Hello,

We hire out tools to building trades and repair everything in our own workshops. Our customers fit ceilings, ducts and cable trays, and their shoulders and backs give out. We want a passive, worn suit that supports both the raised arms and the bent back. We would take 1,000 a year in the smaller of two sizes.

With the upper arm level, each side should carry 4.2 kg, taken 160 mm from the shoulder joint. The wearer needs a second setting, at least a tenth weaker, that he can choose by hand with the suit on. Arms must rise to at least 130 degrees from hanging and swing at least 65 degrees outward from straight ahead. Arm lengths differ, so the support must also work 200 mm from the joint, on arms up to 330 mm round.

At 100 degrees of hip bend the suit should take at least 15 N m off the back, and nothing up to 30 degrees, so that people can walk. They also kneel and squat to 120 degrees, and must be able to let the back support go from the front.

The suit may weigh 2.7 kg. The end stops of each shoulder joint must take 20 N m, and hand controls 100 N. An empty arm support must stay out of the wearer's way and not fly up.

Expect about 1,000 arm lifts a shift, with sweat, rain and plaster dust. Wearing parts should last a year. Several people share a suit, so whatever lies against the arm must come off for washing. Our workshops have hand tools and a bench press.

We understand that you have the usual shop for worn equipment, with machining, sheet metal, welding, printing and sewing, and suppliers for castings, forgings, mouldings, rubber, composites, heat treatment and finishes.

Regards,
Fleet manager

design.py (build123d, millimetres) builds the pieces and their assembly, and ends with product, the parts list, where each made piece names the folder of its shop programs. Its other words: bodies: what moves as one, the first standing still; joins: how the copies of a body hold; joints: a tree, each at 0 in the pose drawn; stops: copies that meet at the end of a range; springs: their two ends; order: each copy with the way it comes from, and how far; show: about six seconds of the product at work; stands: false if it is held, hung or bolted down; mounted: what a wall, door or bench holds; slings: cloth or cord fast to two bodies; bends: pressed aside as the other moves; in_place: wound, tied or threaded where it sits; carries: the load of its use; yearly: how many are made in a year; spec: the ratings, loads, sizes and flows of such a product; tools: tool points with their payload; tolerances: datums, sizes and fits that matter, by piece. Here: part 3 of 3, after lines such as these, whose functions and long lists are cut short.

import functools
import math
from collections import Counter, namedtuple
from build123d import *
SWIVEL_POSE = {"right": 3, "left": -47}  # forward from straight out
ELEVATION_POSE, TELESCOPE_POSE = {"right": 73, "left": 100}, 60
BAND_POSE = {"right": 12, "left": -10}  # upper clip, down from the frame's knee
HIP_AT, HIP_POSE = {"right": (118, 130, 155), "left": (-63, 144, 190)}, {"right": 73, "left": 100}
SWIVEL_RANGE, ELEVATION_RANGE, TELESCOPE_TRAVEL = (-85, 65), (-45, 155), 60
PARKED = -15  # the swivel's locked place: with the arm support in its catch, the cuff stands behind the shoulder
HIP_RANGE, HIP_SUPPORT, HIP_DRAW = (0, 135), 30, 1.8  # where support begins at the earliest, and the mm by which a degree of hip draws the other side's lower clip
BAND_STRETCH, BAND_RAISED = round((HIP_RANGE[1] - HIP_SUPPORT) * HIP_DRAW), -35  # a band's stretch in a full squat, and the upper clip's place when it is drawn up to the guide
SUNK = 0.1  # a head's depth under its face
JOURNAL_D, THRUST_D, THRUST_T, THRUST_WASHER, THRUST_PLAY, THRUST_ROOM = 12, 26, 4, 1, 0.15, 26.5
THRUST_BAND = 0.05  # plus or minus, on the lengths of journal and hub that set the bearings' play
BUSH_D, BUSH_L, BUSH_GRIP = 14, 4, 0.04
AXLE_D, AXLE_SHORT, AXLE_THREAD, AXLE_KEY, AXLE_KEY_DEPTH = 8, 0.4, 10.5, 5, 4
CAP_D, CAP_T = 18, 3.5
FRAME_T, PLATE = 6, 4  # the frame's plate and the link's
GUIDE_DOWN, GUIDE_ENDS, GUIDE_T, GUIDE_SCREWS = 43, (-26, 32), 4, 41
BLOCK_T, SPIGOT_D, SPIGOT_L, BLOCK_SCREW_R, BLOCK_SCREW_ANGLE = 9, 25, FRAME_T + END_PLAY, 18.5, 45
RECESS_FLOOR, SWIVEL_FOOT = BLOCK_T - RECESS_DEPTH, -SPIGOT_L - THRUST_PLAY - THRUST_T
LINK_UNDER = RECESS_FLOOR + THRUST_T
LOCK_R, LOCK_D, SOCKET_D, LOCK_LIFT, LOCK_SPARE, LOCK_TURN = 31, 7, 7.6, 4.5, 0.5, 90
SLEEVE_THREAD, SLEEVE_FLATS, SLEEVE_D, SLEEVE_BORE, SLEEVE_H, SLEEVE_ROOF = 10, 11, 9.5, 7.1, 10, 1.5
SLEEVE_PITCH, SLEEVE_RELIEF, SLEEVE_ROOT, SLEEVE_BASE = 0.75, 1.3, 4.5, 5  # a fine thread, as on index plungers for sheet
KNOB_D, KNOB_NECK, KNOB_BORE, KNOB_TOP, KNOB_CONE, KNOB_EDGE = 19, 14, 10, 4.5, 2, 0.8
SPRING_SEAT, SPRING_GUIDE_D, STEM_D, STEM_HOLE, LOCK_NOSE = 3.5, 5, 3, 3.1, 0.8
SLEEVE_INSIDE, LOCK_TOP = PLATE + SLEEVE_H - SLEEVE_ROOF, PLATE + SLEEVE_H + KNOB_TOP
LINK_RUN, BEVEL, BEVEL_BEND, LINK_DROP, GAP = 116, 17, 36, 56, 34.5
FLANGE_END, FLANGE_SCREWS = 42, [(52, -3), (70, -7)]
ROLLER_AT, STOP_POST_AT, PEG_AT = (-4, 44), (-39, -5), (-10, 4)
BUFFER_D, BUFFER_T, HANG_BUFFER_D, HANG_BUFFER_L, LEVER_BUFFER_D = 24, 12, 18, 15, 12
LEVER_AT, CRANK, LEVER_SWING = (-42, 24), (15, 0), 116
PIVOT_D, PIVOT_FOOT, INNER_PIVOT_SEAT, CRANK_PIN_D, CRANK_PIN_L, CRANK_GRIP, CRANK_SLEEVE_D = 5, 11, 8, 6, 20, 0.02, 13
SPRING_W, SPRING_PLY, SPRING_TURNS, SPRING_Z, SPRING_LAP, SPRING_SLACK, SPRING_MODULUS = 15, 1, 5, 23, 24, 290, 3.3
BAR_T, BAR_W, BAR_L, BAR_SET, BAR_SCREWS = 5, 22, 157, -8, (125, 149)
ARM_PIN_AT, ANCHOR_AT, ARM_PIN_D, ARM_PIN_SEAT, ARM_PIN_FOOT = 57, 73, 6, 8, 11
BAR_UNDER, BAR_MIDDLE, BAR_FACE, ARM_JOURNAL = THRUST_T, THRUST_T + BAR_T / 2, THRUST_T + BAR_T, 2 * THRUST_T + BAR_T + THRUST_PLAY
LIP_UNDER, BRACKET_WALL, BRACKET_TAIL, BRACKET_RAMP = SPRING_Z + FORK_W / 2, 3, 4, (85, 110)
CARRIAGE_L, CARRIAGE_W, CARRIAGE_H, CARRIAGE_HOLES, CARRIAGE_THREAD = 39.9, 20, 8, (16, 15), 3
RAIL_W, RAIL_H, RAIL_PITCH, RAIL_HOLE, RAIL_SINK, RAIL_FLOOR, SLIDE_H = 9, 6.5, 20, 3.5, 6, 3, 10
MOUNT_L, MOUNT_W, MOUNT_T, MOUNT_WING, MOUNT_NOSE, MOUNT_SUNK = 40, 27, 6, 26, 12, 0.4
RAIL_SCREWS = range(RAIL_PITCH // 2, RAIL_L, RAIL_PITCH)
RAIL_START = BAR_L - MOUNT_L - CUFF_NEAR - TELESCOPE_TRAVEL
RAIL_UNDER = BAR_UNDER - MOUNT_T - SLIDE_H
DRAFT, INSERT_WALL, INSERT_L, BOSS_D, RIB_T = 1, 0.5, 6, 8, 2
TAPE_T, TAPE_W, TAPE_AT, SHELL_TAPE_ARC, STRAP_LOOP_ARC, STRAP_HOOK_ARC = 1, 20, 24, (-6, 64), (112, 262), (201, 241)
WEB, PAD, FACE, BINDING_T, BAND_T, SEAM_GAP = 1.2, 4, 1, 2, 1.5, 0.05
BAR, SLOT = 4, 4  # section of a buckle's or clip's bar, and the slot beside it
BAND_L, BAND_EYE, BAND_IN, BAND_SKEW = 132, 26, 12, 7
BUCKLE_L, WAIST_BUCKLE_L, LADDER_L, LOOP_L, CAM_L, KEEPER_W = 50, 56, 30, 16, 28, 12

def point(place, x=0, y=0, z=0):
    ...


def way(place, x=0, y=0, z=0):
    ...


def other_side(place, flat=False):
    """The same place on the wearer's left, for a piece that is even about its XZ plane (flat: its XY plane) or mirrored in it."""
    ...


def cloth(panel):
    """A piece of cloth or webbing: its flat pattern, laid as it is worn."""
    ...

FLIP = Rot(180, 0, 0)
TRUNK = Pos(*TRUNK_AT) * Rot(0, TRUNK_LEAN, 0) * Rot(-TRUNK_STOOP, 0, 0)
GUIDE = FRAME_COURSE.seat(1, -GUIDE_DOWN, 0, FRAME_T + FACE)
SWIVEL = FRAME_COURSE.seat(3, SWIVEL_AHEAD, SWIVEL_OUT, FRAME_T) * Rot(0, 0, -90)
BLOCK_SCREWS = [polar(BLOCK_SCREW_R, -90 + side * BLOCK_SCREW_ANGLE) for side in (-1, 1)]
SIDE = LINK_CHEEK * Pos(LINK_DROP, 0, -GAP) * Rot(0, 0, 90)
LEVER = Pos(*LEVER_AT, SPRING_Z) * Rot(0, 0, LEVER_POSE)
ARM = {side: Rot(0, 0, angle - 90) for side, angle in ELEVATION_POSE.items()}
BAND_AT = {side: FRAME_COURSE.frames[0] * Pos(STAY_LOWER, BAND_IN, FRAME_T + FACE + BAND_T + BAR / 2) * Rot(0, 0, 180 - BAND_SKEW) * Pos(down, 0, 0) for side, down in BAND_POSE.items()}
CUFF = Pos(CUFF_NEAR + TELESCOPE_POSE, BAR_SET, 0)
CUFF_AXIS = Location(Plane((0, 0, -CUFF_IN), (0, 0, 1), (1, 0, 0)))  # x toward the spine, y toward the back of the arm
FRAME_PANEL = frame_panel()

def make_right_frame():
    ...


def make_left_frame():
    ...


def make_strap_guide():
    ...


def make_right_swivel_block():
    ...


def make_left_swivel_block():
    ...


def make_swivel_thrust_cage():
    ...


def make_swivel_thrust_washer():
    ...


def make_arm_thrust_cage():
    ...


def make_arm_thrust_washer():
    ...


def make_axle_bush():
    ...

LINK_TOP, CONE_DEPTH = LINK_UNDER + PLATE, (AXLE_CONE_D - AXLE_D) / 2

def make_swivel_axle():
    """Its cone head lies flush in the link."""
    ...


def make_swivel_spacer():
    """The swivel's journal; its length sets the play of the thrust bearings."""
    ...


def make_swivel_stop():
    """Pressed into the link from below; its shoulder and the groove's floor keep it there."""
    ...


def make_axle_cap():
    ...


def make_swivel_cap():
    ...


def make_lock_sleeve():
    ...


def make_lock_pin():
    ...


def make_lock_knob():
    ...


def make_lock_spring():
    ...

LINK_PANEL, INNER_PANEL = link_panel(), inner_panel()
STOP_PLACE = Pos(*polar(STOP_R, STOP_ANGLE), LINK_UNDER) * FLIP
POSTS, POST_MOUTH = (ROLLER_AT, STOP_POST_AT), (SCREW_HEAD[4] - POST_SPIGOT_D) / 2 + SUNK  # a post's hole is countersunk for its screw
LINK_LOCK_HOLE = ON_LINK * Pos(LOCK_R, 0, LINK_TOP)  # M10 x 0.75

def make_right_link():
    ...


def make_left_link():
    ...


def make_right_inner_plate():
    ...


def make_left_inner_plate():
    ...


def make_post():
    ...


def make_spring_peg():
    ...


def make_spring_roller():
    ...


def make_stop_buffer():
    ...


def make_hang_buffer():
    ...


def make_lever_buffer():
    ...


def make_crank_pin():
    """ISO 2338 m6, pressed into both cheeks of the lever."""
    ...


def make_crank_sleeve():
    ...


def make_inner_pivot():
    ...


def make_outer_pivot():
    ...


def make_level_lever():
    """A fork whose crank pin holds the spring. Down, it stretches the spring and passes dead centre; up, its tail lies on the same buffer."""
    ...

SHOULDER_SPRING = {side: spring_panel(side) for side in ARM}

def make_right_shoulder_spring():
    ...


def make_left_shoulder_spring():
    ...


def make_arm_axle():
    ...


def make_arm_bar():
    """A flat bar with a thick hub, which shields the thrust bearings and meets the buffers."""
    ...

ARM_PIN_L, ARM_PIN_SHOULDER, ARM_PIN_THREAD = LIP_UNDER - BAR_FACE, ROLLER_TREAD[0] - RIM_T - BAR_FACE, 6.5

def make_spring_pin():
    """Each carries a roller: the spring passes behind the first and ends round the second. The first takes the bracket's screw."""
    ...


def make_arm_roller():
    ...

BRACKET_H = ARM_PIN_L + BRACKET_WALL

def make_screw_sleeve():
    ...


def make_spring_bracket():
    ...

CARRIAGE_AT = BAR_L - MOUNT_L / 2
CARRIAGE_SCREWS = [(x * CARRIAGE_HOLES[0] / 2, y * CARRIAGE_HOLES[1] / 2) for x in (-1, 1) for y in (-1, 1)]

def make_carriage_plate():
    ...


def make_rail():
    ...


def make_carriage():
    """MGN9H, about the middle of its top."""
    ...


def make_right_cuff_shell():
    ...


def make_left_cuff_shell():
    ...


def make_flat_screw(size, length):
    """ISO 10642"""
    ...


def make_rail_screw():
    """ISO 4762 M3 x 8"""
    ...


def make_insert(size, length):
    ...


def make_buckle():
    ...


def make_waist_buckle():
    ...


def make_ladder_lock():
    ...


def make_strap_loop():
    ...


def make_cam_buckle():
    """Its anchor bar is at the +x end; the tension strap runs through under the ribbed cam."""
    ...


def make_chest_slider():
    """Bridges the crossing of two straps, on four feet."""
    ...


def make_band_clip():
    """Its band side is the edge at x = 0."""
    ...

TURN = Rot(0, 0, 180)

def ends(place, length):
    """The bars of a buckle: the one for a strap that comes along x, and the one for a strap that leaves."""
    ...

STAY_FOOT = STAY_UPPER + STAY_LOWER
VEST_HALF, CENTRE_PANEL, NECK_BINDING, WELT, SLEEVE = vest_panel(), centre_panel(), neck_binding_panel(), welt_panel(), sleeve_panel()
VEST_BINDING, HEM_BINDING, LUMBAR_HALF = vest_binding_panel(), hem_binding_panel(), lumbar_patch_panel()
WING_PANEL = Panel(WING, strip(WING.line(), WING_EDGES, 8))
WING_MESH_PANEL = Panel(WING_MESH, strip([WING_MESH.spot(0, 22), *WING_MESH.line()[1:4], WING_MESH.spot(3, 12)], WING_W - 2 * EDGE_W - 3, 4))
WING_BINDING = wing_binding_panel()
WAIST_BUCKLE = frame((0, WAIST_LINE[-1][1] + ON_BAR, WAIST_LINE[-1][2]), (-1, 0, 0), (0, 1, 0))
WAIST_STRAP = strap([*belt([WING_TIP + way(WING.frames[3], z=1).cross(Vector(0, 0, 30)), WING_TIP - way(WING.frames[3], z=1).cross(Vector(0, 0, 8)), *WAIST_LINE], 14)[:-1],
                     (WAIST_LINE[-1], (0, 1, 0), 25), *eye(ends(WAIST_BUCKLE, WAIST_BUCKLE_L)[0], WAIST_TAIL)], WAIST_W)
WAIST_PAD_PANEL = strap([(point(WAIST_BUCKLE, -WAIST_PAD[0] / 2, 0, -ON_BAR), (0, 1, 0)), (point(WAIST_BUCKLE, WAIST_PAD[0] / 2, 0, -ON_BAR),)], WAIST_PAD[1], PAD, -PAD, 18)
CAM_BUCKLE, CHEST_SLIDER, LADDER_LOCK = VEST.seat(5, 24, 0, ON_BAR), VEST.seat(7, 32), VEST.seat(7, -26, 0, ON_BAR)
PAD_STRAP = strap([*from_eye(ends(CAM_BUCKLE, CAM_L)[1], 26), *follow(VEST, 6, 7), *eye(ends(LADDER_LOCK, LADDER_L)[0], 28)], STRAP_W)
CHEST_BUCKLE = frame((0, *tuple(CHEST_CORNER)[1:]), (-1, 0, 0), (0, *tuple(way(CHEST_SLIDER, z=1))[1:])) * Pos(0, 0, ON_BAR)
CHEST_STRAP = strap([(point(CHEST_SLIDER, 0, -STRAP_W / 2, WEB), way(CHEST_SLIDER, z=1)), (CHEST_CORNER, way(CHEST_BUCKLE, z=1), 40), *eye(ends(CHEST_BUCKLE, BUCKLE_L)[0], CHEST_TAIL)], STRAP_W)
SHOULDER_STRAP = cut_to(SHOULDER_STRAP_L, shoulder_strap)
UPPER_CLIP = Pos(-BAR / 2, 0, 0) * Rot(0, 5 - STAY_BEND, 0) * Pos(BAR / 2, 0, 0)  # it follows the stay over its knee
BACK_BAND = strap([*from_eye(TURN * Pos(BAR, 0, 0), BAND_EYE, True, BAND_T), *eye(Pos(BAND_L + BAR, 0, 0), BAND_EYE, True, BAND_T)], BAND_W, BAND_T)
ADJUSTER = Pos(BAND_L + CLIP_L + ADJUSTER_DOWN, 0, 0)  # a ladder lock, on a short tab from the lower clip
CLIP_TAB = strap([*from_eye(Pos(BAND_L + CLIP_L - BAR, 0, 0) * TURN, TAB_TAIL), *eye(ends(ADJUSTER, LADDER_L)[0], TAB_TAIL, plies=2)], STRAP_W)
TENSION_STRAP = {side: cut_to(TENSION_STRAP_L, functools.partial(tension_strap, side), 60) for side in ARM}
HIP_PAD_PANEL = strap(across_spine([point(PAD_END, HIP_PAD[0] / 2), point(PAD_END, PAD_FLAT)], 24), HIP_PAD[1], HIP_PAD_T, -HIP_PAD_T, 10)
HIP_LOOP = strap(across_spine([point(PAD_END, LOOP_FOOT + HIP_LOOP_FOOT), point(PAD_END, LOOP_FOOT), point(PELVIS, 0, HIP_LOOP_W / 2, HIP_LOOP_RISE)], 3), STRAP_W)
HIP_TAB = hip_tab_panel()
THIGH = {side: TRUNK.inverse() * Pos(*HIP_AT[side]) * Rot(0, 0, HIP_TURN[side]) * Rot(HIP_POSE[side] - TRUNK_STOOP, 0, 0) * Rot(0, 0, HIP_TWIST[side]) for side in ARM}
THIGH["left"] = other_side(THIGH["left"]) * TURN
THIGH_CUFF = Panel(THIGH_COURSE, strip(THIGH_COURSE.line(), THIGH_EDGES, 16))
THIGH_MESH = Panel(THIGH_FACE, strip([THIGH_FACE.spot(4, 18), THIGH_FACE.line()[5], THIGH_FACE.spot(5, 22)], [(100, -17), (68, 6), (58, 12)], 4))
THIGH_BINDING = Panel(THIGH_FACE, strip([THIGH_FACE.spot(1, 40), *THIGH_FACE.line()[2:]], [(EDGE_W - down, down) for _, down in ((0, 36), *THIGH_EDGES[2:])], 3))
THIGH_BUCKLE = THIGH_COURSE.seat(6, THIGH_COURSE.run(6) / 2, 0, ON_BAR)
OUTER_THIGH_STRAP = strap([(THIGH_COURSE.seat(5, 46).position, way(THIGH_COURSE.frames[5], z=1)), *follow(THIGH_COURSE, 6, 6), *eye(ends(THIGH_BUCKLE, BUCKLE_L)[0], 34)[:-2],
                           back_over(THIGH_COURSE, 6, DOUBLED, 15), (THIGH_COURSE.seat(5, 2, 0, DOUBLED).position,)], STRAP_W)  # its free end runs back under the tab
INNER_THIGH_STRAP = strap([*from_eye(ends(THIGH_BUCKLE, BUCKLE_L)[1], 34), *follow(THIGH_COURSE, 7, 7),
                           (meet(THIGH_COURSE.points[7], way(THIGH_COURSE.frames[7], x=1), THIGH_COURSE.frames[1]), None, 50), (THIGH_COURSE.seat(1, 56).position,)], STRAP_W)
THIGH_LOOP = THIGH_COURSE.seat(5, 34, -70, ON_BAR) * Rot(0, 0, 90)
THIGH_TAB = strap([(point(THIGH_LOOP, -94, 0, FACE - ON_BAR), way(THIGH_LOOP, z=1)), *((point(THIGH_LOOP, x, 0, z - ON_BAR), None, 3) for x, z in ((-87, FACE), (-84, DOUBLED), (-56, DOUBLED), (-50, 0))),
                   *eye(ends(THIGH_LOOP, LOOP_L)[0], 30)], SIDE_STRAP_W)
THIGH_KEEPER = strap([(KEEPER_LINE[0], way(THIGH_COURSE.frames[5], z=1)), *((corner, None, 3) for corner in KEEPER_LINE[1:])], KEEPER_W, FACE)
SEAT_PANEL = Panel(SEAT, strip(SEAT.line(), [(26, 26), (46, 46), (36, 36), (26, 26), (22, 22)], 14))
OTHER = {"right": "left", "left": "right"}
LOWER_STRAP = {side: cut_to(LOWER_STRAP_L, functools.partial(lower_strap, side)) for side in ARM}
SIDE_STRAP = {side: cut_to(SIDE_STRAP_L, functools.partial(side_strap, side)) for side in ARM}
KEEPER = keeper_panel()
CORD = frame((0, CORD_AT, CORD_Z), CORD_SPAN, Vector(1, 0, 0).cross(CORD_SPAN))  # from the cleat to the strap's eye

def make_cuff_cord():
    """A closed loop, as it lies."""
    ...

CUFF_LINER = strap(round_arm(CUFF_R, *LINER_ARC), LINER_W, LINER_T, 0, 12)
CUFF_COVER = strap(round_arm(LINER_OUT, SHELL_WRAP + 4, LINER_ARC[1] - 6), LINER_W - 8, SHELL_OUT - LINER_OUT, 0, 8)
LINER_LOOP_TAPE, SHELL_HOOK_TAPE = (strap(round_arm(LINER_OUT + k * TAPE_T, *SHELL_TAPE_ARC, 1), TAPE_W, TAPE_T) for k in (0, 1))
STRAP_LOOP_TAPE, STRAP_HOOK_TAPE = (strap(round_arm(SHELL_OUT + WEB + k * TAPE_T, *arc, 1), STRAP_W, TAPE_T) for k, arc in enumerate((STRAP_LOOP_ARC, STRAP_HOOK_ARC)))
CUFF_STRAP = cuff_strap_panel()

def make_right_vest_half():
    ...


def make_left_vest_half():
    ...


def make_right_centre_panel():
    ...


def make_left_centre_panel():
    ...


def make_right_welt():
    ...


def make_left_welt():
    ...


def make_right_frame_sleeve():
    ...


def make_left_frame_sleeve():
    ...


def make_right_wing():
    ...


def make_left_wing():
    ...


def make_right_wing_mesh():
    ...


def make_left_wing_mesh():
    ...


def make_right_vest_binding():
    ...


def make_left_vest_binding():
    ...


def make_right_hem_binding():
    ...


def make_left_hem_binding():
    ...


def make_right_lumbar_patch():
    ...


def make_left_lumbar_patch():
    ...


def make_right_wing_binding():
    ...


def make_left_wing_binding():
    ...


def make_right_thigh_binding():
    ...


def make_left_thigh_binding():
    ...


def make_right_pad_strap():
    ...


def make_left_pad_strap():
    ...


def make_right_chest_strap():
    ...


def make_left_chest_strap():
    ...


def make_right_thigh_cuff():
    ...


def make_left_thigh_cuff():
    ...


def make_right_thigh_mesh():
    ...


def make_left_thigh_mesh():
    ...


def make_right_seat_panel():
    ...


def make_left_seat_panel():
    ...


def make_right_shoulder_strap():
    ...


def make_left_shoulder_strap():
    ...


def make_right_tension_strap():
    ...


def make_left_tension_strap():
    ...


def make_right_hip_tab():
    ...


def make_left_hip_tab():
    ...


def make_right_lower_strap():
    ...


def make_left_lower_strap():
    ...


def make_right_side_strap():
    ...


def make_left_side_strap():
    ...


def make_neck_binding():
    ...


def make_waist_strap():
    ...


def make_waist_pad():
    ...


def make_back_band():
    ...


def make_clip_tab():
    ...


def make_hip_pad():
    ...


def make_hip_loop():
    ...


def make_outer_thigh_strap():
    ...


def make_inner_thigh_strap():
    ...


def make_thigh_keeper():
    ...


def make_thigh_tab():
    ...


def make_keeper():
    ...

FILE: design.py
@functools.cache
def make_cuff_liner():
    return cloth(CUFF_LINER)


@functools.cache
def make_cuff_cover():
    return cloth(CUFF_COVER)


@functools.cache
def make_cuff_strap():
    return cloth(CUFF_STRAP)


@functools.cache
def make_shell_hook_tape():
    return cloth(SHELL_HOOK_TAPE)


@functools.cache
def make_liner_loop_tape():
    return cloth(LINER_LOOP_TAPE)


@functools.cache
def make_strap_hook_tape():
    return cloth(STRAP_HOOK_TAPE)


@functools.cache
def make_strap_loop_tape():
    return cloth(STRAP_LOOP_TAPE)


# ---------------------------------------------------------------- places
SIDES, HAND = ("right", "left"), {"right": 1, "left": -1}


@functools.cache
def mounts(side):
    link = SWIVEL * Rot(0, 0, SWIVEL_POSE[side])
    arm = link * SIDE * ARM[side]
    return {"trunk": Location(), "guide": GUIDE, "swivel": SWIVEL, "link": link, "lock": link * Pos(LOCK_R, 0, LINK_UNDER), "side": link * SIDE, "lever": link * SIDE * LEVER,
            "arm": arm, "bar": arm * Pos(0, BAR_SET, BAR_FACE), "cuff": arm * CUFF, "wrap": arm * CUFF * CUFF_AXIS, "band": BAND_AT[side], "thigh": THIGH[side]}


def worn(side, mount, place=Location(), flat=False):
    """Where a place on one of the right side's mounts lies in the room, on that side of the wearer."""
    place = mounts(side)[mount] * place
    return TRUNK * (place if side == "right" else other_side(place, flat))


def both(mount, *places, flat=False):
    return [worn(side, mount, place, flat) for side in SIDES for place in places or [Location()]]


def laid(side, panel, mount="trunk"):
    """The place of a cut and bent piece."""
    return worn(side, mount, (panel[side] if isinstance(panel, dict) else panel).course.place)


SWIVEL_SEATS = (Pos(0, 0, RECESS_FLOOR), Pos(0, 0, -SPIGOT_L - THRUST_PLAY / 2) * FLIP)
ARM_SEATS = (Pos(0, 0, BAR_UNDER) * FLIP, Pos(0, 0, BAR_FACE + THRUST_PLAY / 2))
SWIVEL_CAP_SEAT, ARM_CAP_SEAT = Pos(0, 0, SWIVEL_FOOT) * FLIP, SIDE * Pos(0, 0, -PLATE) * FLIP
LOCK_AT_REST = Pos(0, 0, LOCK_LIFT) * Rot(0, 0, LOCK_TURN)
TAPE_SEATS = [Pos(0, 0, end * TAPE_AT) for end in (-1, 1)]
RAIL_SEAT = Pos(RAIL_START, 0, RAIL_UNDER)
CARRIAGE_SEAT = Pos(CARRIAGE_AT, BAR_SET, BAR_UNDER - MOUNT_T)
KEEPER_SEATS = (ends(CHEST_BUCKLE, BUCKLE_L)[0] * Pos(-30, 0, -BAR / 2 + SEAM_GAP / 2), ends(LADDER_LOCK, LADDER_L)[1] * Pos(-23, 0, -BAR / 2 + SEAM_GAP / 2))

if __name__ == "__main__":
    assembly = Compound(children=[
        laid("right", VEST_HALF) * make_right_vest_half(),  # Right vest half-1
        laid("left", VEST_HALF) * make_left_vest_half(),  # Left vest half-1
        laid("right", CENTRE_PANEL) * make_right_centre_panel(),  # Right centre panel-1
        laid("left", CENTRE_PANEL) * make_left_centre_panel(),  # Left centre panel-1
        laid("right", NECK_BINDING) * make_neck_binding(),  # Neck binding-1
        laid("right", WELT) * make_right_welt(),  # Right welt-1
        laid("left", WELT) * make_left_welt(),  # Left welt-1
        laid("right", SLEEVE) * make_right_frame_sleeve(),  # Right frame sleeve-1
        laid("left", SLEEVE) * make_left_frame_sleeve(),  # Left frame sleeve-1
        laid("right", WING_PANEL) * make_right_wing(),  # Right wing-1
        laid("left", WING_PANEL) * make_left_wing(),  # Left wing-1
        laid("right", WING_MESH_PANEL) * make_right_wing_mesh(),  # Right wing mesh-1
        laid("left", WING_MESH_PANEL) * make_left_wing_mesh(),  # Left wing mesh-1
        laid("right", VEST_BINDING) * make_right_vest_binding(),  # Right vest binding-1
        laid("left", VEST_BINDING) * make_left_vest_binding(),  # Left vest binding-1
        laid("right", HEM_BINDING) * make_right_hem_binding(),  # Right hem binding-1
        laid("left", HEM_BINDING) * make_left_hem_binding(),  # Left hem binding-1
        laid("right", LUMBAR_HALF) * make_right_lumbar_patch(),  # Right lumbar patch-1
        laid("left", LUMBAR_HALF) * make_left_lumbar_patch(),  # Left lumbar patch-1
        laid("right", WING_BINDING) * make_right_wing_binding(),  # Right wing binding-1
        laid("left", WING_BINDING) * make_left_wing_binding(),  # Left wing binding-1
        *[laid(side, WAIST_STRAP) * make_waist_strap() for side in SIDES],  # Waist strap
        laid("right", WAIST_PAD_PANEL) * make_waist_pad(),  # Waist pad-1
        TRUNK * WAIST_BUCKLE * make_waist_buckle(),  # Waist buckle-1
        laid("right", PAD_STRAP) * make_right_pad_strap(),  # Right pad strap-1
        laid("left", PAD_STRAP) * make_left_pad_strap(),  # Left pad strap-1
        laid("right", CHEST_STRAP) * make_right_chest_strap(),  # Right chest strap-1
        laid("left", CHEST_STRAP) * make_left_chest_strap(),  # Left chest strap-1
        TRUNK * CHEST_BUCKLE * make_buckle(),  # Chest buckle-1
        *[p * make_chest_slider() for p in both("trunk", CHEST_SLIDER)],  # Chest slider
        *[p * make_ladder_lock() for p in both("trunk", LADDER_LOCK)],  # Ladder lock
        laid("right", SHOULDER_STRAP) * make_right_shoulder_strap(),  # Right shoulder strap-1
        laid("left", SHOULDER_STRAP) * make_left_shoulder_strap(),  # Left shoulder strap-1
        *[p * make_keeper() for p in both("trunk", *(seat * KEEPER.course.place for seat in KEEPER_SEATS))],  # Keeper

        *[p * make_cam_buckle() for p in both("trunk", CAM_BUCKLE)],  # Cam buckle
        laid("right", TENSION_STRAP) * make_right_tension_strap(),  # Right tension strap-1
        laid("left", TENSION_STRAP) * make_left_tension_strap(),  # Left tension strap-1
        *[p * make_band_clip() for p in both("band", UPPER_CLIP, Pos(BAND_L, 0, 0) * TURN)],  # Band clip
        *[laid(side, BACK_BAND, "band") * make_back_band() for side in SIDES],  # Back band
        laid("right", LOWER_STRAP) * make_right_lower_strap(),  # Right lower strap-1
        laid("left", LOWER_STRAP) * make_left_lower_strap(),  # Left lower strap-1
        *[laid(side, CLIP_TAB, "band") * make_clip_tab() for side in SIDES],  # Clip tab
        *[p * make_ladder_lock() for p in both("band", ADJUSTER)],  # Adjuster
        laid("right", HIP_PAD_PANEL) * make_hip_pad(),  # Hip pad-1
        laid("right", HIP_LOOP) * make_hip_loop(),  # Hip loop-1
        laid("right", HIP_TAB) * make_right_hip_tab(),  # Right hip tab-1
        laid("left", HIP_TAB) * make_left_hip_tab(),  # Left hip tab-1
        laid("right", SIDE_STRAP) * make_right_side_strap(),  # Right side strap-1
        laid("left", SIDE_STRAP) * make_left_side_strap(),  # Left side strap-1
        laid("right", THIGH_CUFF, "thigh") * make_right_thigh_cuff(),  # Right thigh cuff-1
        laid("left", THIGH_CUFF, "thigh") * make_left_thigh_cuff(),  # Left thigh cuff-1
        laid("right", THIGH_MESH, "thigh") * make_right_thigh_mesh(),  # Right thigh mesh-1
        laid("left", THIGH_MESH, "thigh") * make_left_thigh_mesh(),  # Left thigh mesh-1
        laid("right", THIGH_BINDING, "thigh") * make_right_thigh_binding(),  # Right thigh binding-1
        laid("left", THIGH_BINDING, "thigh") * make_left_thigh_binding(),  # Left thigh binding-1
        laid("right", SEAT_PANEL, "thigh") * make_right_seat_panel(),  # Right seat panel-1
        laid("left", SEAT_PANEL, "thigh") * make_left_seat_panel(),  # Left seat panel-1
        *[laid(side, OUTER_THIGH_STRAP, "thigh") * make_outer_thigh_strap() for side in SIDES],  # Outer thigh strap
        *[laid(side, INNER_THIGH_STRAP, "thigh") * make_inner_thigh_strap() for side in SIDES],  # Inner thigh strap
        *[laid(side, THIGH_TAB, "thigh") * make_thigh_tab() for side in SIDES],  # Thigh tab
        *[laid(side, THIGH_KEEPER, "thigh") * make_thigh_keeper() for side in SIDES],  # Thigh keeper
        *[p * make_buckle() for p in both("thigh", THIGH_BUCKLE)],  # Thigh buckle
        *[p * make_strap_loop() for p in both("thigh", THIGH_LOOP)],  # Strap loop

        laid("right", FRAME_PANEL) * make_right_frame(),  # Right frame-1
        laid("left", FRAME_PANEL) * make_left_frame(),  # Left frame-1
        *[p * make_strap_guide() for p in both("guide")],  # Strap guide
        *[p * make_flat_screw(3, 10) for p in both("guide", *(Pos(0, end * GUIDE_SCREWS / 2, GUIDE_T - SUNK) for end in (-1, 1)))],  # Guide screw
        worn("right", "swivel") * make_right_swivel_block(),  # Right swivel block-1
        worn("left", "swivel") * make_left_swivel_block(),  # Left swivel block-1
        *[p * make_flat_screw(4, 12) for p in both("swivel", *(Pos(*at, SUNK - FRAME_T) * FLIP for at in BLOCK_SCREWS))],  # Block screw
        *[p * make_swivel_thrust_cage() for p in both("swivel", *SWIVEL_SEATS)],  # Swivel thrust cage
        *[worn(side, mount, Pos(0, 0, z)) * make_axle_bush() for side in SIDES for mount, z in (("swivel", RECESS_FLOOR - BAR_T / 2), ("arm", BAR_MIDDLE))],  # Axle bush

        laid("right", LINK_PANEL, "link") * make_right_link(),  # Right link-1
        laid("left", LINK_PANEL, "link") * make_left_link(),  # Left link-1
        laid("right", INNER_PANEL, "link") * make_right_inner_plate(),  # Right inner plate-1
        laid("left", INNER_PANEL, "link") * make_left_inner_plate(),  # Left inner plate-1
        *[p * make_swivel_axle() for p in both("link")],  # Swivel axle
        *[p * make_swivel_thrust_washer() for p in both("link", *SWIVEL_SEATS)],  # Swivel thrust washer
        *[p * make_swivel_spacer() for p in both("link", Pos(0, 0, SWIVEL_FOOT))],  # Swivel spacer
        *[p * make_swivel_cap() for p in both("link", SWIVEL_CAP_SEAT)],  # Swivel cap
        *[p * make_axle_cap() for p in both("link", ARM_CAP_SEAT)],  # Axle cap
        *[p * make_flat_screw(5, 12) for p in both("link", *(seat * Pos(0, 0, CAP_T - SUNK) for seat in (SWIVEL_CAP_SEAT, ARM_CAP_SEAT)))],  # Cap screw
        *[p * make_flat_screw(4, 8) for p in both("link", *(Pos(*at, LINK_TOP - SUNK) for at in FLANGE_SCREWS))],  # Flange screw
        *[p * make_swivel_stop() for p in both("link", STOP_PLACE)],  # Swivel stop
        *[p * make_lock_sleeve() for p in both("lock")],  # Lock sleeve
        *[p * make_lock_pin() for p in both("lock", LOCK_AT_REST)],  # Lock pin
        *[p * make_lock_spring() for p in both("lock", Pos(0, 0, SPRING_SEAT + LOCK_LIFT))],  # Lock spring
        *[p * make_lock_knob() for p in both("lock", LOCK_AT_REST * Pos(0, 0, PLATE + SLEEVE_H))],  # Lock knob
        *[p * make_post() for p in both("side", *(Pos(*at) for at in POSTS))],  # Post
        *[p * make_spring_peg() for p in both("side", Pos(*PEG_AT, GAP))],  # Spring peg
        *[p * make_flat_screw(4, 10) for p in both("side", *(Pos(*at, GAP + PLATE - SUNK) for at in (*POSTS, PEG_AT)))],  # Cheek screw
        *[p * make_flat_screw(4, 10) for p in both("side", *(Pos(*at, SUNK - PLATE) * FLIP for at in POSTS))],  # Inner screw
        *[p * make_spring_roller() for p in both("side", Pos(*ROLLER_AT))],  # Spring roller
        *[p * make_stop_buffer() for p in both("side", Pos(*ROLLER_AT))],  # Stop buffer
        *[p * make_hang_buffer() for p in both("side", Pos(*STOP_POST_AT))],  # Hang buffer
        *[p * make_lever_buffer() for p in both("side", Pos(*STOP_POST_AT, HANG_BUFFER_L))],  # Lever buffer
        *[p * make_inner_pivot() for p in both("side", Pos(*LEVER_AT))],  # Inner pivot
        *[p * make_outer_pivot() for p in both("side", Pos(*LEVER_AT, GAP) * FLIP)],  # Outer pivot
        *[p * make_level_lever() for p in both("lever")],  # Level lever
        *[p * make_crank_pin() for p in both("lever", Pos(*CRANK, -CRANK_PIN_L / 2))],  # Crank pin
        *[p * make_crank_sleeve() for p in both("lever", Pos(*CRANK))],  # Crank sleeve
        laid("right", SHOULDER_SPRING, "side") * make_right_shoulder_spring(),  # Right shoulder spring-1
        laid("left", SHOULDER_SPRING, "side") * make_left_shoulder_spring(),  # Left shoulder spring-1
        *[p * make_arm_axle() for p in both("side")],  # Arm axle
        *[p * make_arm_thrust_washer() for p in both("side", *ARM_SEATS)],  # Arm thrust washer

        *[p * make_arm_bar() for p in both("arm", Pos(0, 0, BAR_MIDDLE), flat=True)],  # Arm bar
        *[p * make_arm_thrust_cage() for p in both("arm", *ARM_SEATS)],  # Arm thrust cage
        *[p * make_spring_pin() for p in both("bar", Pos(ARM_PIN_AT, 0, 0), Pos(ANCHOR_AT, 0, 0))],  # Spring pin
        *[p * make_arm_roller() for p in both("bar", *(Pos(x, 0, ARM_PIN_SHOULDER) for x in (ARM_PIN_AT, ANCHOR_AT)))],  # Arm roller
        *[p * make_spring_bracket() for p in both("bar")],  # Spring bracket
        *[p * make_flat_screw(3, 8) for p in both("bar", Pos(ARM_PIN_AT, 0, BRACKET_H - SUNK))],  # Pin screw
        *[p * make_screw_sleeve() for p in both("bar", *(Pos(x, 0, 0) for x in BAR_SCREWS))],  # Screw sleeve
        *[p * make_flat_screw(4, 14) for p in both("bar", *(Pos(x, 0, BRACKET_TAIL - SUNK) for x in BAR_SCREWS))],  # Bracket screw
        *[p * make_carriage() for p in both("arm", CARRIAGE_SEAT)],  # Carriage
        *[p * make_carriage_plate() for p in both("arm", CARRIAGE_SEAT * Pos(0, 0, MOUNT_T / 2))],  # Carriage plate
        *[p * make_flat_screw(3, 8) for p in both("arm", *(CARRIAGE_SEAT * Pos(*at, MOUNT_T - MOUNT_SUNK) for at in CARRIAGE_SCREWS))],  # Carriage screw
        *[p * make_rail() for p in both("cuff", RAIL_SEAT)],  # Rail
        *[p * make_rail_screw() for p in both("cuff", *(RAIL_SEAT * Pos(x, 0, RAIL_FLOOR) for x in RAIL_SCREWS))],  # Rail screw
        *[p * make_insert(3, INSERT_L) for p in both("cuff", *(RAIL_SEAT * Pos(x, 0, 0) for x in RAIL_SCREWS))],  # Shell insert
        worn("right", "cuff") * make_right_cuff_shell(),  # Right cuff shell-1
        worn("left", "cuff") * make_left_cuff_shell(),  # Left cuff shell-1
        *[laid(side, CUFF_LINER, "wrap") * make_cuff_liner() for side in SIDES],  # Cuff liner
        *[laid(side, CUFF_COVER, "wrap") * make_cuff_cover() for side in SIDES],  # Cuff cover
        *[laid(side, CUFF_STRAP, "wrap") * make_cuff_strap() for side in SIDES],  # Cuff strap
        *[p * make_shell_hook_tape() for p in both("wrap", *(seat * SHELL_HOOK_TAPE.course.place for seat in TAPE_SEATS))],  # Shell hook tape
        *[p * make_liner_loop_tape() for p in both("wrap", *(seat * LINER_LOOP_TAPE.course.place for seat in TAPE_SEATS))],  # Liner loop tape
        *[laid(side, STRAP_LOOP_TAPE, "wrap") * make_strap_loop_tape() for side in SIDES],  # Strap loop tape
        *[laid(side, STRAP_HOOK_TAPE, "wrap") * make_strap_hook_tape() for side in SIDES],  # Strap hook tape
        *[p * make_cuff_cord() for p in both("cuff", CORD)],  # Cuff cord
    ])


# ---------------------------------------------------------------- product
THRUST = ("Swivel thrust cage", "Swivel thrust washer", "Arm thrust cage", "Arm thrust washer")
PER_SIDE = {**dict.fromkeys(("Keeper", "Band clip", "Guide screw", "Block screw", "Flange screw", "Cap screw", "Inner screw", "Post", "Spring pin", "Arm roller", "Screw sleeve", "Bracket screw", "Axle bush",
                             "Shell hook tape", "Liner loop tape", *THRUST), 2),
            "Cheek screw": 3, "Carriage screw": len(CARRIAGE_SCREWS), "Rail screw": len(RAIL_SCREWS), "Shell insert": len(RAIL_SCREWS)}
SINGLE = ("Neck binding", "Waist pad", "Waist buckle", "Chest buckle", "Hip pad", "Hip loop")


def each(side, *names):
    """The copies on one side. A name in lower case is a handed piece; "Post 2" is that side's second post."""
    copies = []
    for name in names:
        name, picks = (name[:-2], [int(name[-1])]) if name[-1].isdigit() else (name, range(1, PER_SIDE.get(name, 1) + 1))
        before = 0 if name in SINGLE or name[0].islower() else SIDES.index(side) * PER_SIDE.get(name, 1)
        copies += [f"{side.title() + ' ' if name[0].islower() else ''}{name}-{before + k}" for k in picks]
    return copies


def listed(vector, digits=4):
    return [round(c, digits) + 0 for c in vector]


def spot(side, mount, x=0, y=0, z=0):
    return listed(worn(side, mount, Pos(x, y, z)).position)


def heading(side, mount, x=0, y=0, z=0):
    return listed((Vector(spot(side, mount, 1000 * x, 1000 * y, 1000 * z)) - Vector(spot(side, mount))).normalized(), 7)


def made(material, finish, *names, **words):
    names = [full for name in names for full in ([f"{side.title()} {name}" for side in SIDES] if name[0].islower() else [name])]
    return {name: {"folder": name.lower().replace(" ", "_"), "material": material, "finish": finish, **words} for name in names}


def bought(what, *names, **words):
    return {name: {"bought": what, **words} for name in names}


def thread(male, d, pitch, z0, z1, at=(0, 0)):
    return {"male": male, "d": d, "pitch": pitch, "from": [*at, z0], "to": [*at, z1]}


def link_thread(side):
    ends = [point(LINK_LOCK_HOLE, z=z) for z in (0, -PLATE)]
    start, end = ([p.X, p.Y * HAND[side], p.Z] for p in ends)
    return {"male": False, "d": SLEEVE_THREAD, "pitch": SLEEVE_PITCH, "from": listed(start), "to": listed(end)}


BLACK_CLOTH, GREY_CLOTH, BLACK_PLASTIC, BLUE = "#1c1c1f fabric", "#3a3a40 fabric", "#202023 plastic", "#2a5fd0 anodised aluminium"
BLACK_PAINT, BLACK_ANODISED = "#2c2c30 paint", "#26262a anodised aluminium"
HARDWARE, BALL_GUIDE = {"finish": BLACK_PLASTIC, "material": "acetal (POM)"}, "miniature linear ball guide MGN9H, rail 100, stainless"
AXK1226, RACE = "needle thrust bearing AXK1226 with two washers AS1226, greased", {"finish": "steel", "material": "bearing steel 100Cr6"}
PIECES = {
    **made("fabric", BLACK_CLOTH, "vest half", "centre panel", "lumbar patch", "welt", "frame sleeve", "wing", "thigh cuff", "seat panel", "Waist pad", "Hip pad", "Cuff liner", "Cuff cover"),
    **made("fabric", GREY_CLOTH, "wing mesh", "thigh mesh"),
    **made("fabric", "#26262a fabric", "pad strap", "chest strap", "shoulder strap", "tension strap", "lower strap", "side strap", "hip tab", "vest binding", "hem binding", "wing binding", "thigh binding",
           "Neck binding", "Waist strap", "Hip loop", "Outer thigh strap", "Inner thigh strap", "Thigh tab", "Thigh keeper", "Clip tab", "Cuff strap", "Keeper"),
    **made("fabric", BLACK_CLOTH, "Shell hook tape", "Liner loop tape", "Strap hook tape", "Strap loop tape"),
    **made("rubber NR", "#b4b4b4 fabric", "Back band"), **made("rubber NR", BLACK_CLOTH, "shoulder spring"),

    # Frames and links are solution-treated as flat blanks, bent in the W temper and aged 24 h at 120 C before they are drilled; they are listed in the temper that they end in
    **made("aluminium 7075-T6", BLACK_PAINT, "frame"), **made("aluminium 6061-T6", BLACK_PAINT, "inner plate"),
    **{name: {**piece, "threads": [link_thread(side)]} for side, (name, piece) in zip(SIDES, made("aluminium 7075-T6", BLACK_PAINT, "link").items())},
    **made("aluminium 7075-T6", "aluminium", "swivel block", "Spring peg", "Carriage plate"),
    **made("aluminium 7075-T6", BLUE, "Level lever", "Band clip"),
    **made("aluminium 7075-T6", BLACK_ANODISED, "Arm bar", "Screw sleeve", "Swivel cap"),
    **made("aluminium 7075-T6", BLACK_ANODISED, "Lock knob", threads=[thread(False, STEM_D, 0.5, 0, KNOB_TOP)]),
    # 42CrMo4 is turned as sold, tempered to about 30 HRC; the pins whose ends show are plated black
    **made("alloy steel 42CrMo4", "nickel", "Arm axle", "Post"), **made("alloy steel 42CrMo4", "#303034 nickel", "Swivel axle", "Swivel stop", "Inner pivot", "Outer pivot"),
    **made("stainless steel 303", "stainless steel", "Axle cap", "Swivel spacer", "Spring pin"),
    **made("stainless steel 303", "stainless steel", "Lock sleeve", threads=[thread(True, SLEEVE_THREAD, SLEEVE_PITCH, 0, PLATE - SLEEVE_RELIEF)]),
    **made("alloy steel 42CrMo4", "nickel", "Lock pin", threads=[thread(True, STEM_D, 0.5, LOCK_TOP - KNOB_TOP, LOCK_TOP)]),
    **made("stainless steel 304", "stainless steel", "Lock spring"),
    **made("acetal (POM)", BLACK_PLASTIC, "Spring roller", "Arm roller", "Crank sleeve"),
    **made("PA6-GF30", BLACK_PLASTIC, "Strap guide", "Spring bracket", "cuff shell"),
    **made("TPU", "black rubber", "Stop buffer", "Hang buffer", "Lever buffer"),
    # Screws are 10.9 in black zinc-nickel, the bracket's are stainless. All threads, the lock's too, are set with medium thread locker.
    **bought("ISO4762 M3x8", "Rail screw"), **bought("ISO10642 M3x8", "Pin screw", "Carriage screw"), **bought("ISO10642 M3x10", "Guide screw"), **bought("ISO10642 M4x8", "Flange screw"),
    **bought("ISO10642 M4x10", "Cheek screw", "Inner screw"), **bought("ISO10642 M4x12", "Block screw"), **bought("ISO10642 M4x14", "Bracket screw", finish="stainless steel"),
    **bought("ISO10642 M5x12", "Cap screw"), **bought("ISO2338 6x20", "Crank pin"), **bought("INSERT M3x6", "Shell insert"),
    **bought(BALL_GUIDE, "Rail", finish="blackened steel", material="stainless steel 420", grams=38),
    **bought(BALL_GUIDE, "Carriage", finish="stainless steel", material="stainless steel 420", grams=26, threads=[thread(False, 3, 0.5, 0, -CARRIAGE_THREAD, at) for at in CARRIAGE_SCREWS]),
    **bought(AXK1226, "Swivel thrust cage", "Arm thrust cage", grams=6, **RACE), **bought(AXK1226, "Swivel thrust washer", "Arm thrust washer", grams=3, **RACE),
    **bought("dry-running polymer bush 12 x 14 x 4", "Axle bush", finish="#4a4a4e plastic", material="PA6-GF30", grams=0.3),
    **bought("closed loop of 4 mm elastic cord", "Cuff cord", finish="black rubber", material="rubber NR", grams=2),
    **bought("side-release buckle for 25 mm webbing", "Chest buckle", "Thigh buckle", grams=10, **HARDWARE),
    **bought("side-release buckle for 38 mm webbing", "Waist buckle", grams=18, **HARDWARE),
    **bought("ladder lock for 25 mm webbing", "Ladder lock", "Adjuster", grams=4, **HARDWARE), **bought("cam buckle for 25 mm webbing", "Cam buckle", grams=8, **HARDWARE),
    **bought("sternum strap slider for 25 mm webbing", "Chest slider", grams=4, **HARDWARE),
    **bought("rectangular loop for 20 mm webbing", "Strap loop", grams=1.5, **HARDWARE),
}

BODIES = {
    "link": ("link", "inner plate", "Swivel axle", "Swivel thrust washer", "Swivel spacer", "Swivel cap", "Axle cap", "Cap screw", "Flange screw", "Swivel stop", "Lock sleeve", "Lock spring", "Post", "Spring peg",
             "Cheek screw", "Inner screw", "Spring roller", "Stop buffer", "Hang buffer", "Lever buffer", "Inner pivot", "Outer pivot", "Arm axle", "Arm thrust washer"),
    "lock": ("Lock pin", "Lock knob"),
    "lever": ("Level lever", "Crank pin", "Crank sleeve", "shoulder spring"),
    "arm": ("Arm bar", "Axle bush 2", "Arm thrust cage", "Spring pin", "Arm roller", "Spring bracket", "Pin screw", "Screw sleeve", "Bracket screw", "Carriage", "Carriage plate", "Carriage screw"),
    "cuff": ("Rail", "Rail screw", "Shell insert", "cuff shell", "Cuff liner", "Cuff cover", "Cuff strap", "Cuff cord", "Shell hook tape", "Liner loop tape", "Strap hook tape", "Strap loop tape"),
    "clip": ("Band clip 2", "Clip tab", "Adjuster", "lower strap"),
    "thigh": ("thigh cuff", "thigh mesh", "thigh binding", "seat panel", "Outer thigh strap", "Inner thigh strap", "Thigh tab", "Thigh keeper", "Thigh buckle", "Strap loop"),
}
JOINS = {
    "sew": [("vest half", other) for other in ("centre panel", "welt", "wing", "vest binding", "hem binding", "pad strap", "hip tab")] + [("centre panel", "lumbar patch"), ("wing", "wing binding")]
           + [("centre panel", "Neck binding"), ("welt", "frame sleeve"), ("wing", "wing mesh"), ("wing", "Waist strap"), ("Waist strap", "shoulder strap"), ("Hip pad", "hip tab"), ("Hip pad", "side strap"), ("Cuff liner", "Cuff cover"), ("Cuff liner", "Cuff strap")]
           + [("thigh cuff", other) for other in ("thigh mesh", "thigh binding", "seat panel", "Outer thigh strap", "Inner thigh strap", "Thigh tab", "Thigh keeper")] + [("thigh binding", "Thigh keeper"), ("chest strap", "Keeper 1"), ("shoulder strap", "Keeper 2"), ("pad strap", "chest strap"), ("chest strap", "Chest slider")]
           + [("Cuff liner", "Liner loop tape 1"), ("Cuff liner", "Liner loop tape 2"), ("Cuff strap", "Strap hook tape"), ("Cuff strap", "Strap loop tape")],
    "glue": [("cuff shell", "Shell hook tape 1"), ("cuff shell", "Shell hook tape 2")],  # self-adhesive
    "tie": [("Waist strap", "Waist buckle"), ("chest strap", "Chest buckle"), ("pad strap", "Cam buckle"), ("pad strap", "Ladder lock"), ("shoulder strap", "Ladder lock"), ("tension strap", "Band clip 1"),
            ("Back band", "Band clip 1"), ("Clip tab", "Band clip 2"), ("Clip tab", "Adjuster"), ("lower strap", "Adjuster"), ("Outer thigh strap", "Thigh buckle"), ("Inner thigh strap", "Thigh buckle"),
            ("Thigh tab", "Strap loop"), ("side strap", "Strap loop"), ("Cuff strap", "Cuff cord")],
    # Each turned pin stops on its shoulder, and each bush and pin is shut in by the next piece. The knurled inserts are set hot.
    "press": [("swivel block", "Axle bush 1"), ("Arm bar", "Axle bush 2"), ("Arm bar", "Spring pin 1"), ("Arm bar", "Spring pin 2"),
              ("link", "Swivel stop"), ("link", "Outer pivot"), ("inner plate", "Inner pivot"), ("Level lever", "Crank pin"), *(("cuff shell", f"Shell insert {k + 1}") for k in range(len(RAIL_SCREWS)))],
    "clamp": [("Cam buckle", "tension strap")],
}


def joints(side):
    hand, parked = HAND[side], {f"{side} swivel": PARKED - SWIVEL_POSE[side]}  # swung further out, the arm would go back into the wearer's own flank
    since = lambda limits, pose: [limit - pose for limit in limits]
    joint = lambda name, kind, on, moves, at, axis, limits, **words: {"name": f"{side} {name}", "type": kind, "on": on if on == "vest" else f"{side} {on}", "moves": f"{side} {moves}", "at": at, "axis": axis, "range": limits, **words}
    return [joint("swivel", "hinge", "vest", "link", spot(side, "swivel"), heading(side, "swivel", z=hand), since(SWIVEL_RANGE, SWIVEL_POSE[side]), holds_by="hand"),
            joint("elevation", "hinge", "link", "arm", spot(side, "side"), heading(side, "side", z=hand), since(ELEVATION_RANGE, ELEVATION_POSE[side]), holds_by="hand", after=parked),
            joint("telescope", "slide", "arm", "cuff", spot(side, "cuff"), heading(side, "cuff", x=1), since((0, TELESCOPE_TRAVEL), TELESCOPE_POSE), holds_by="hand"),
            joint("level", "hinge", "link", "lever", spot(side, "lever"), heading(side, "lever", z=hand), [-LEVER_SWING, 0], holds_by=each(side, "Level lever", "Hang buffer")),
            joint("lock", "turn-slide", "link", "lock", spot(side, "lock"), heading(side, "lock", z=1), {"slide": [-LOCK_LIFT, LOCK_SPARE]}, after={**parked, f"{side} lock.turn": LOCK_TURN}),
            # The hip is the wearer's, and only cloth bends there. The lower clip hangs on its strap, and the other side's hip draws it down
            joint("hip", "hinge", "vest", "thigh", spot(side, "thigh"), heading(side, "thigh", x=hand), since(HIP_RANGE, HIP_POSE[side]), flexes=each(side, "side strap")[0], holds_by="load"),
            joint("band", "slide", "vest", "clip", spot(side, "band", BAND_L / 2, 0, (BAR + BAND_T) / 2), heading(side, "band", x=1), [0, BAND_STRETCH + BAND_RAISED - BAND_POSE[side]], holds_by="load")]


def stops(side):
    meets = {"swivel": [("Swivel stop", "swivel block")] * 2, "elevation": [("Arm bar", "Hang buffer"), ("Arm bar", "Stop buffer")], "telescope": [("Carriage plate", "cuff shell")] * 2,
             "level": [("Level lever", "Hang buffer")] * 2, "lock.slide": [("Lock knob", "Lock sleeve"), ("Lock pin", "Lock sleeve")]}
    ranges = {joint["name"]: joint["range"] for joint in joints(side)}
    ranges[f"{side} lock.slide"] = ranges[f"{side} lock"]["slide"]
    return [{"joint": f"{side} {name}", "at": at, "between": each(side, *pair)} for name, pairs in meets.items() for at, pair in zip(ranges[f"{side} {name}"], pairs)]


def springs(side):
    return [{"copy": each(side, "Lock spring")[0], "from": [f"{side} lock", spot(side, "lock", z=SPRING_SEAT + LOCK_LIFT)], "to": [f"{side} link", spot(side, "lock", z=SLEEVE_INSIDE)]},
            {"copy": each(side, "shoulder spring")[0], "from": [f"{side} link", spot(side, "side", *ROLLER_AT, SPRING_Z)], "to": [f"{side} arm", spot(side, "arm", ANCHOR_AT, BAR_SET, SPRING_Z)]},
            {"copy": each(side, "Back band")[0], "from": ["vest", spot(side, "band")], "to": [f"{side} clip", spot(side, "band", BAND_L)]}]


def order(side):
    """The steps that build one side's arm, its leg and its half of the vest."""
    def put(names, mount=None, travel=40, **axis):
        names = names.split(", ")
        copies = [f"@{side} {name[1:]}" for name in names] if names[0][0] == "@" else each(side, *names)
        return {"put": copies, "from": heading(side, mount, **axis), "travel": travel} if mount else {"put": copies}
    group = lambda name, *steps: {"group": f"{side} {name}", "steps": list(steps)}
    threaded = lambda *names: [{"put": each(side, name), "in_place": "threaded"} for name in names]
    run_out = {each(side, "Carriage")[0]: [c * TELESCOPE_POSE for c in heading(side, "cuff", x=1)]}
    thrust = lambda axis, k: f"{axis} thrust cage {k}, {axis} thrust washer {k}"
    arm = [group("bar", put("Arm bar"), put("Axle bush 2, Spring pin", "arm", z=1), put("Arm roller", "arm", z=1)),
           group("liner", put("Cuff liner"), put("Liner loop tape", "cuff", z=1)),
           group("lever", put("Level lever"), put("Crank sleeve", "lever", y=1), put("Crank pin", "lever", z=1)),
           group("cheek", put("link"), put("Swivel stop", "link", 20, z=-1), put("Outer pivot", "side", 20, z=-1), put("Spring peg", "side", 20, z=-1), put("Cheek screw 3", "side", z=1)),
           group("lock", put("Lock sleeve"), put("Lock spring", "lock", z=-1), put("Lock pin", "lock", z=-1), put("Lock knob", "lock", z=1)),
           group("cuff", put("cuff shell"), put("Shell insert", "cuff", z=1), put("Rail, Carriage", "cuff", z=1), {**put("Rail screw 1, Rail screw 2", "cuff", z=1), "aside": run_out},
                 put("Rail screw 3, Rail screw 4, Rail screw 5", "cuff", z=1), put("Carriage plate", "cuff", z=1), put("Carriage screw", "cuff", z=1),
                 put("Shell hook tape", "cuff", 80, z=-1), put("@liner", "cuff", 80, z=-1), put("Cuff cover", "cuff", 90, x=1), *threaded("Cuff cord", "Cuff strap", "Strap loop tape", "Strap hook tape")),
           group("shoulder", put("inner plate"), put("Inner pivot, Post", "side", z=1), put("Stop buffer, Hang buffer", "side", z=1), put("Lever buffer, Spring roller", "side", z=1), put("Inner screw", "side", z=-1),
                 put(thrust("Arm", 1), "side", z=1), put("@bar", "side", z=1), put(thrust("Arm", 2), "side", z=1), put("Arm axle", "side", z=1), put("Axle cap", "side", z=-1), put("Cap screw 2", "side", z=-1), put("@lever", "side", z=1),
                 *threaded("shoulder spring"), put("@cheek", "side", 60, z=1), put("Cheek screw 1, Cheek screw 2", "side", z=1), put("Flange screw", "link", z=1), put("@lock", "link", z=1),
                 put("Spring bracket", "arm", z=1), put("Pin screw, Screw sleeve", "arm", z=1), put("@cuff", "arm", z=-1), put("Bracket screw", "arm", z=1)),
           group("support", put("frame"), put("swivel block", "swivel", z=1), put("Block screw", "swivel", z=-1), put("Axle bush 1", "swivel", z=1), put("Swivel spacer", "swivel", z=1),
                 put(thrust("Swivel", 1), "swivel", z=1), put("@shoulder", "swivel", z=1), put("Swivel axle", "swivel", z=1), put(thrust("Swivel", 2), "swivel", z=-1),
                 put("Swivel cap", "swivel", z=-1), put("Cap screw 1", "swivel", z=-1))]
    onto = lambda name, mount, place: {"put": each(side, name), "from": listed(way(worn(side, mount, place), z=1)), "travel": 30}
    vest = [*threaded("vest half", "centre panel", "lumbar patch", "welt", "frame sleeve", "vest binding", "hem binding", "wing", "wing mesh", "wing binding", "hip tab"),
            onto("Cam buckle", "trunk", CAM_BUCKLE), onto("Ladder lock", "trunk", LADDER_LOCK), onto("Chest slider", "trunk", CHEST_SLIDER)]
    straps = threaded("Waist strap", "pad strap", "chest strap", "shoulder strap", "Keeper")
    fitting = [put("@support", "guide", STAY_FOOT, x=1), put("Strap guide", "guide", z=1), put("Guide screw", "guide", z=1)]
    leg = [*threaded("thigh cuff", "thigh mesh", "thigh binding", "seat panel"), onto("Strap loop", "thigh", THIGH_LOOP), onto("Thigh buckle", "thigh", THIGH_BUCKLE), *threaded("Thigh tab", "Thigh keeper", "Outer thigh strap", "Inner thigh strap", "side strap")]
    band = [put("Band clip", "band", z=1), put("Adjuster", "band", z=1), *threaded("tension strap", "Back band", "Clip tab", "lower strap")]
    return vest, straps, arm + fitting, leg, band


def pose(swivel, elevation, telescope, bend):
    values = lambda side: {"swivel": swivel - SWIVEL_POSE[side], "elevation": elevation - ELEVATION_POSE[side], "telescope": telescope - TELESCOPE_POSE, "hip": bend, "band": max(bend, 0) * HIP_DRAW}
    return {f"{side} {name}": value for side in SIDES for name, value in values(side).items()}


def on_both(name, value):
    return {f"{side} {name}": value for side in SIDES}


def thrust_length(seat, face):
    """A length that sets the thrust bearings' play, between two faces given as (radius, z)."""
    on = lambda radius, z: listed((-radius, 0, z))
    return {"general": "ISO 2768-mK", "datums": [on(*seat)], "features": [{"at": on(*face), "place": THRUST_BAND}]}


JOURNAL_END_R, RACE_R = (AXLE_D + JOURNAL_D) / 4, (BUSH_D + THRUST_D) / 4
TOLERANCES = {"Arm axle": thrust_length((JOURNAL_END_R, 0), (RACE_R, ARM_JOURNAL)), "Arm bar": thrust_length((RACE_R, -BAR_T / 2), (RACE_R, BAR_T / 2)),
              "Swivel spacer": thrust_length((JOURNAL_END_R, 0), (JOURNAL_END_R, LINK_UNDER - SWIVEL_FOOT)),
              **{f"{side.title()} swivel block": thrust_length((RACE_R, -SPIGOT_L), (RACE_R, RECESS_FLOOR)) for side in SIDES}}


# The suit is passive: it has no drives, supply or cables. Lifting the cam buckles lets the back support go. An arm support is never let go under load:
# with his arm still in the cuff the wearer swings it back into its catch and drops the swivel's lock, and only then opens the cuff. To put it on, he shuts the cuff first.
RIGHT_STEPS, LEFT_STEPS = order("right"), order("left")
product = {
    "name": "Passive shoulder and back exoskeleton",
    "yearly": 1000,
    "pieces": PIECES,
    "tolerances": TOLERANCES,
    "bodies": {"vest": ["Right vest half-1"], **{f"{side} {body}": each(side, *names) for side in SIDES for body, names in BODIES.items()}},
    "joins": [*([*each(side, *pair), how] for side in SIDES for how, pairs in JOINS.items() for pair in pairs),
              ["Right centre panel-1", "Left centre panel-1", "sew"], ["Waist strap-1", "Waist pad-1", "sew"], ["Hip pad-1", "Hip loop-1", "sew"],
              *([*each(side, "lower strap"), *each(OTHER[side], "seat panel"), "sew"] for side in SIDES)],
    "joints": [joint for side in SIDES for joint in joints(side)],
    "stops": [stop for side in SIDES for stop in stops(side)],
    "springs": [spring for side in SIDES for spring in springs(side)],
    "slings": [[*each(side, "lower strap"), f"{side} clip", f"{OTHER[side]} thigh"] for side in SIDES],
    "bends": [[*each(OTHER[side], "lower strap"), rider] for side in SIDES for rider in each(side, "Adjuster", "Clip tab", "Band clip 2")],  # where the straps cross, these ride over the other one
    "order": [{"put": ["Right vest half-1"]}, *RIGHT_STEPS[0][1:], *LEFT_STEPS[0], *({"put": [f"{name}-1"], "in_place": "threaded"} for name in SINGLE if "buckle" not in name),
              {"put": ["Waist buckle-1", "Chest buckle-1"], "from": heading("right", "trunk", y=1), "travel": 40},
              *(step for pair in zip(RIGHT_STEPS[1:], LEFT_STEPS[1:]) for steps in pair for step in steps)],
    "show": [{"move": pose(-10, 30, 45, 25), "seconds": 1.2}, {"move": pose(10, 135, 30, -45), "seconds": 1.5}, {"move": on_both("level", -LEVER_SWING), "seconds": 0.5},
             {"move": pose(-75, 95, 10, -45), "seconds": 0.9}, {"move": pose(0, 60, 45, 10), "seconds": 1}, {"move": pose(PARKED, ELEVATION_RANGE[0], TELESCOPE_TRAVEL, -20), "seconds": 1.2},
             {"move": on_both("lock.turn", LOCK_TURN), "seconds": 0.3}, {"move": on_both("lock.slide", -LOCK_LIFT), "seconds": 0.2}],
    "tools": [{"on": each(side, "cuff shell")[0], "at": spot(side, "wrap"), "payload_kg": 4.2} for side in SIDES],
    "stands": False,
    "mounted": [copy for side in SIDES for copy in each(side, "vest half")],  # on the wearer
    "carries": [{"on": each(side, "cuff shell"), "newtons": 41} for side in SIDES],  # 6.6 N m at 160 mm
    # a band's pull in a full squat; a hand's 100 N on the lever, and on the cuff against the stops, which are alike on both sides
    "spec": {"grams": 2700, "loads": [*({"on": each(side, "Band clip 1")[0], "newtons": 190, "way": heading(side, "band", x=1)} for side in SIDES), {"joint": "right level", "newtons": 100},
                                      {"joint": "right swivel", "newton_metres": 20}, {"joint": "right elevation", "newton_metres": 20}]},
}
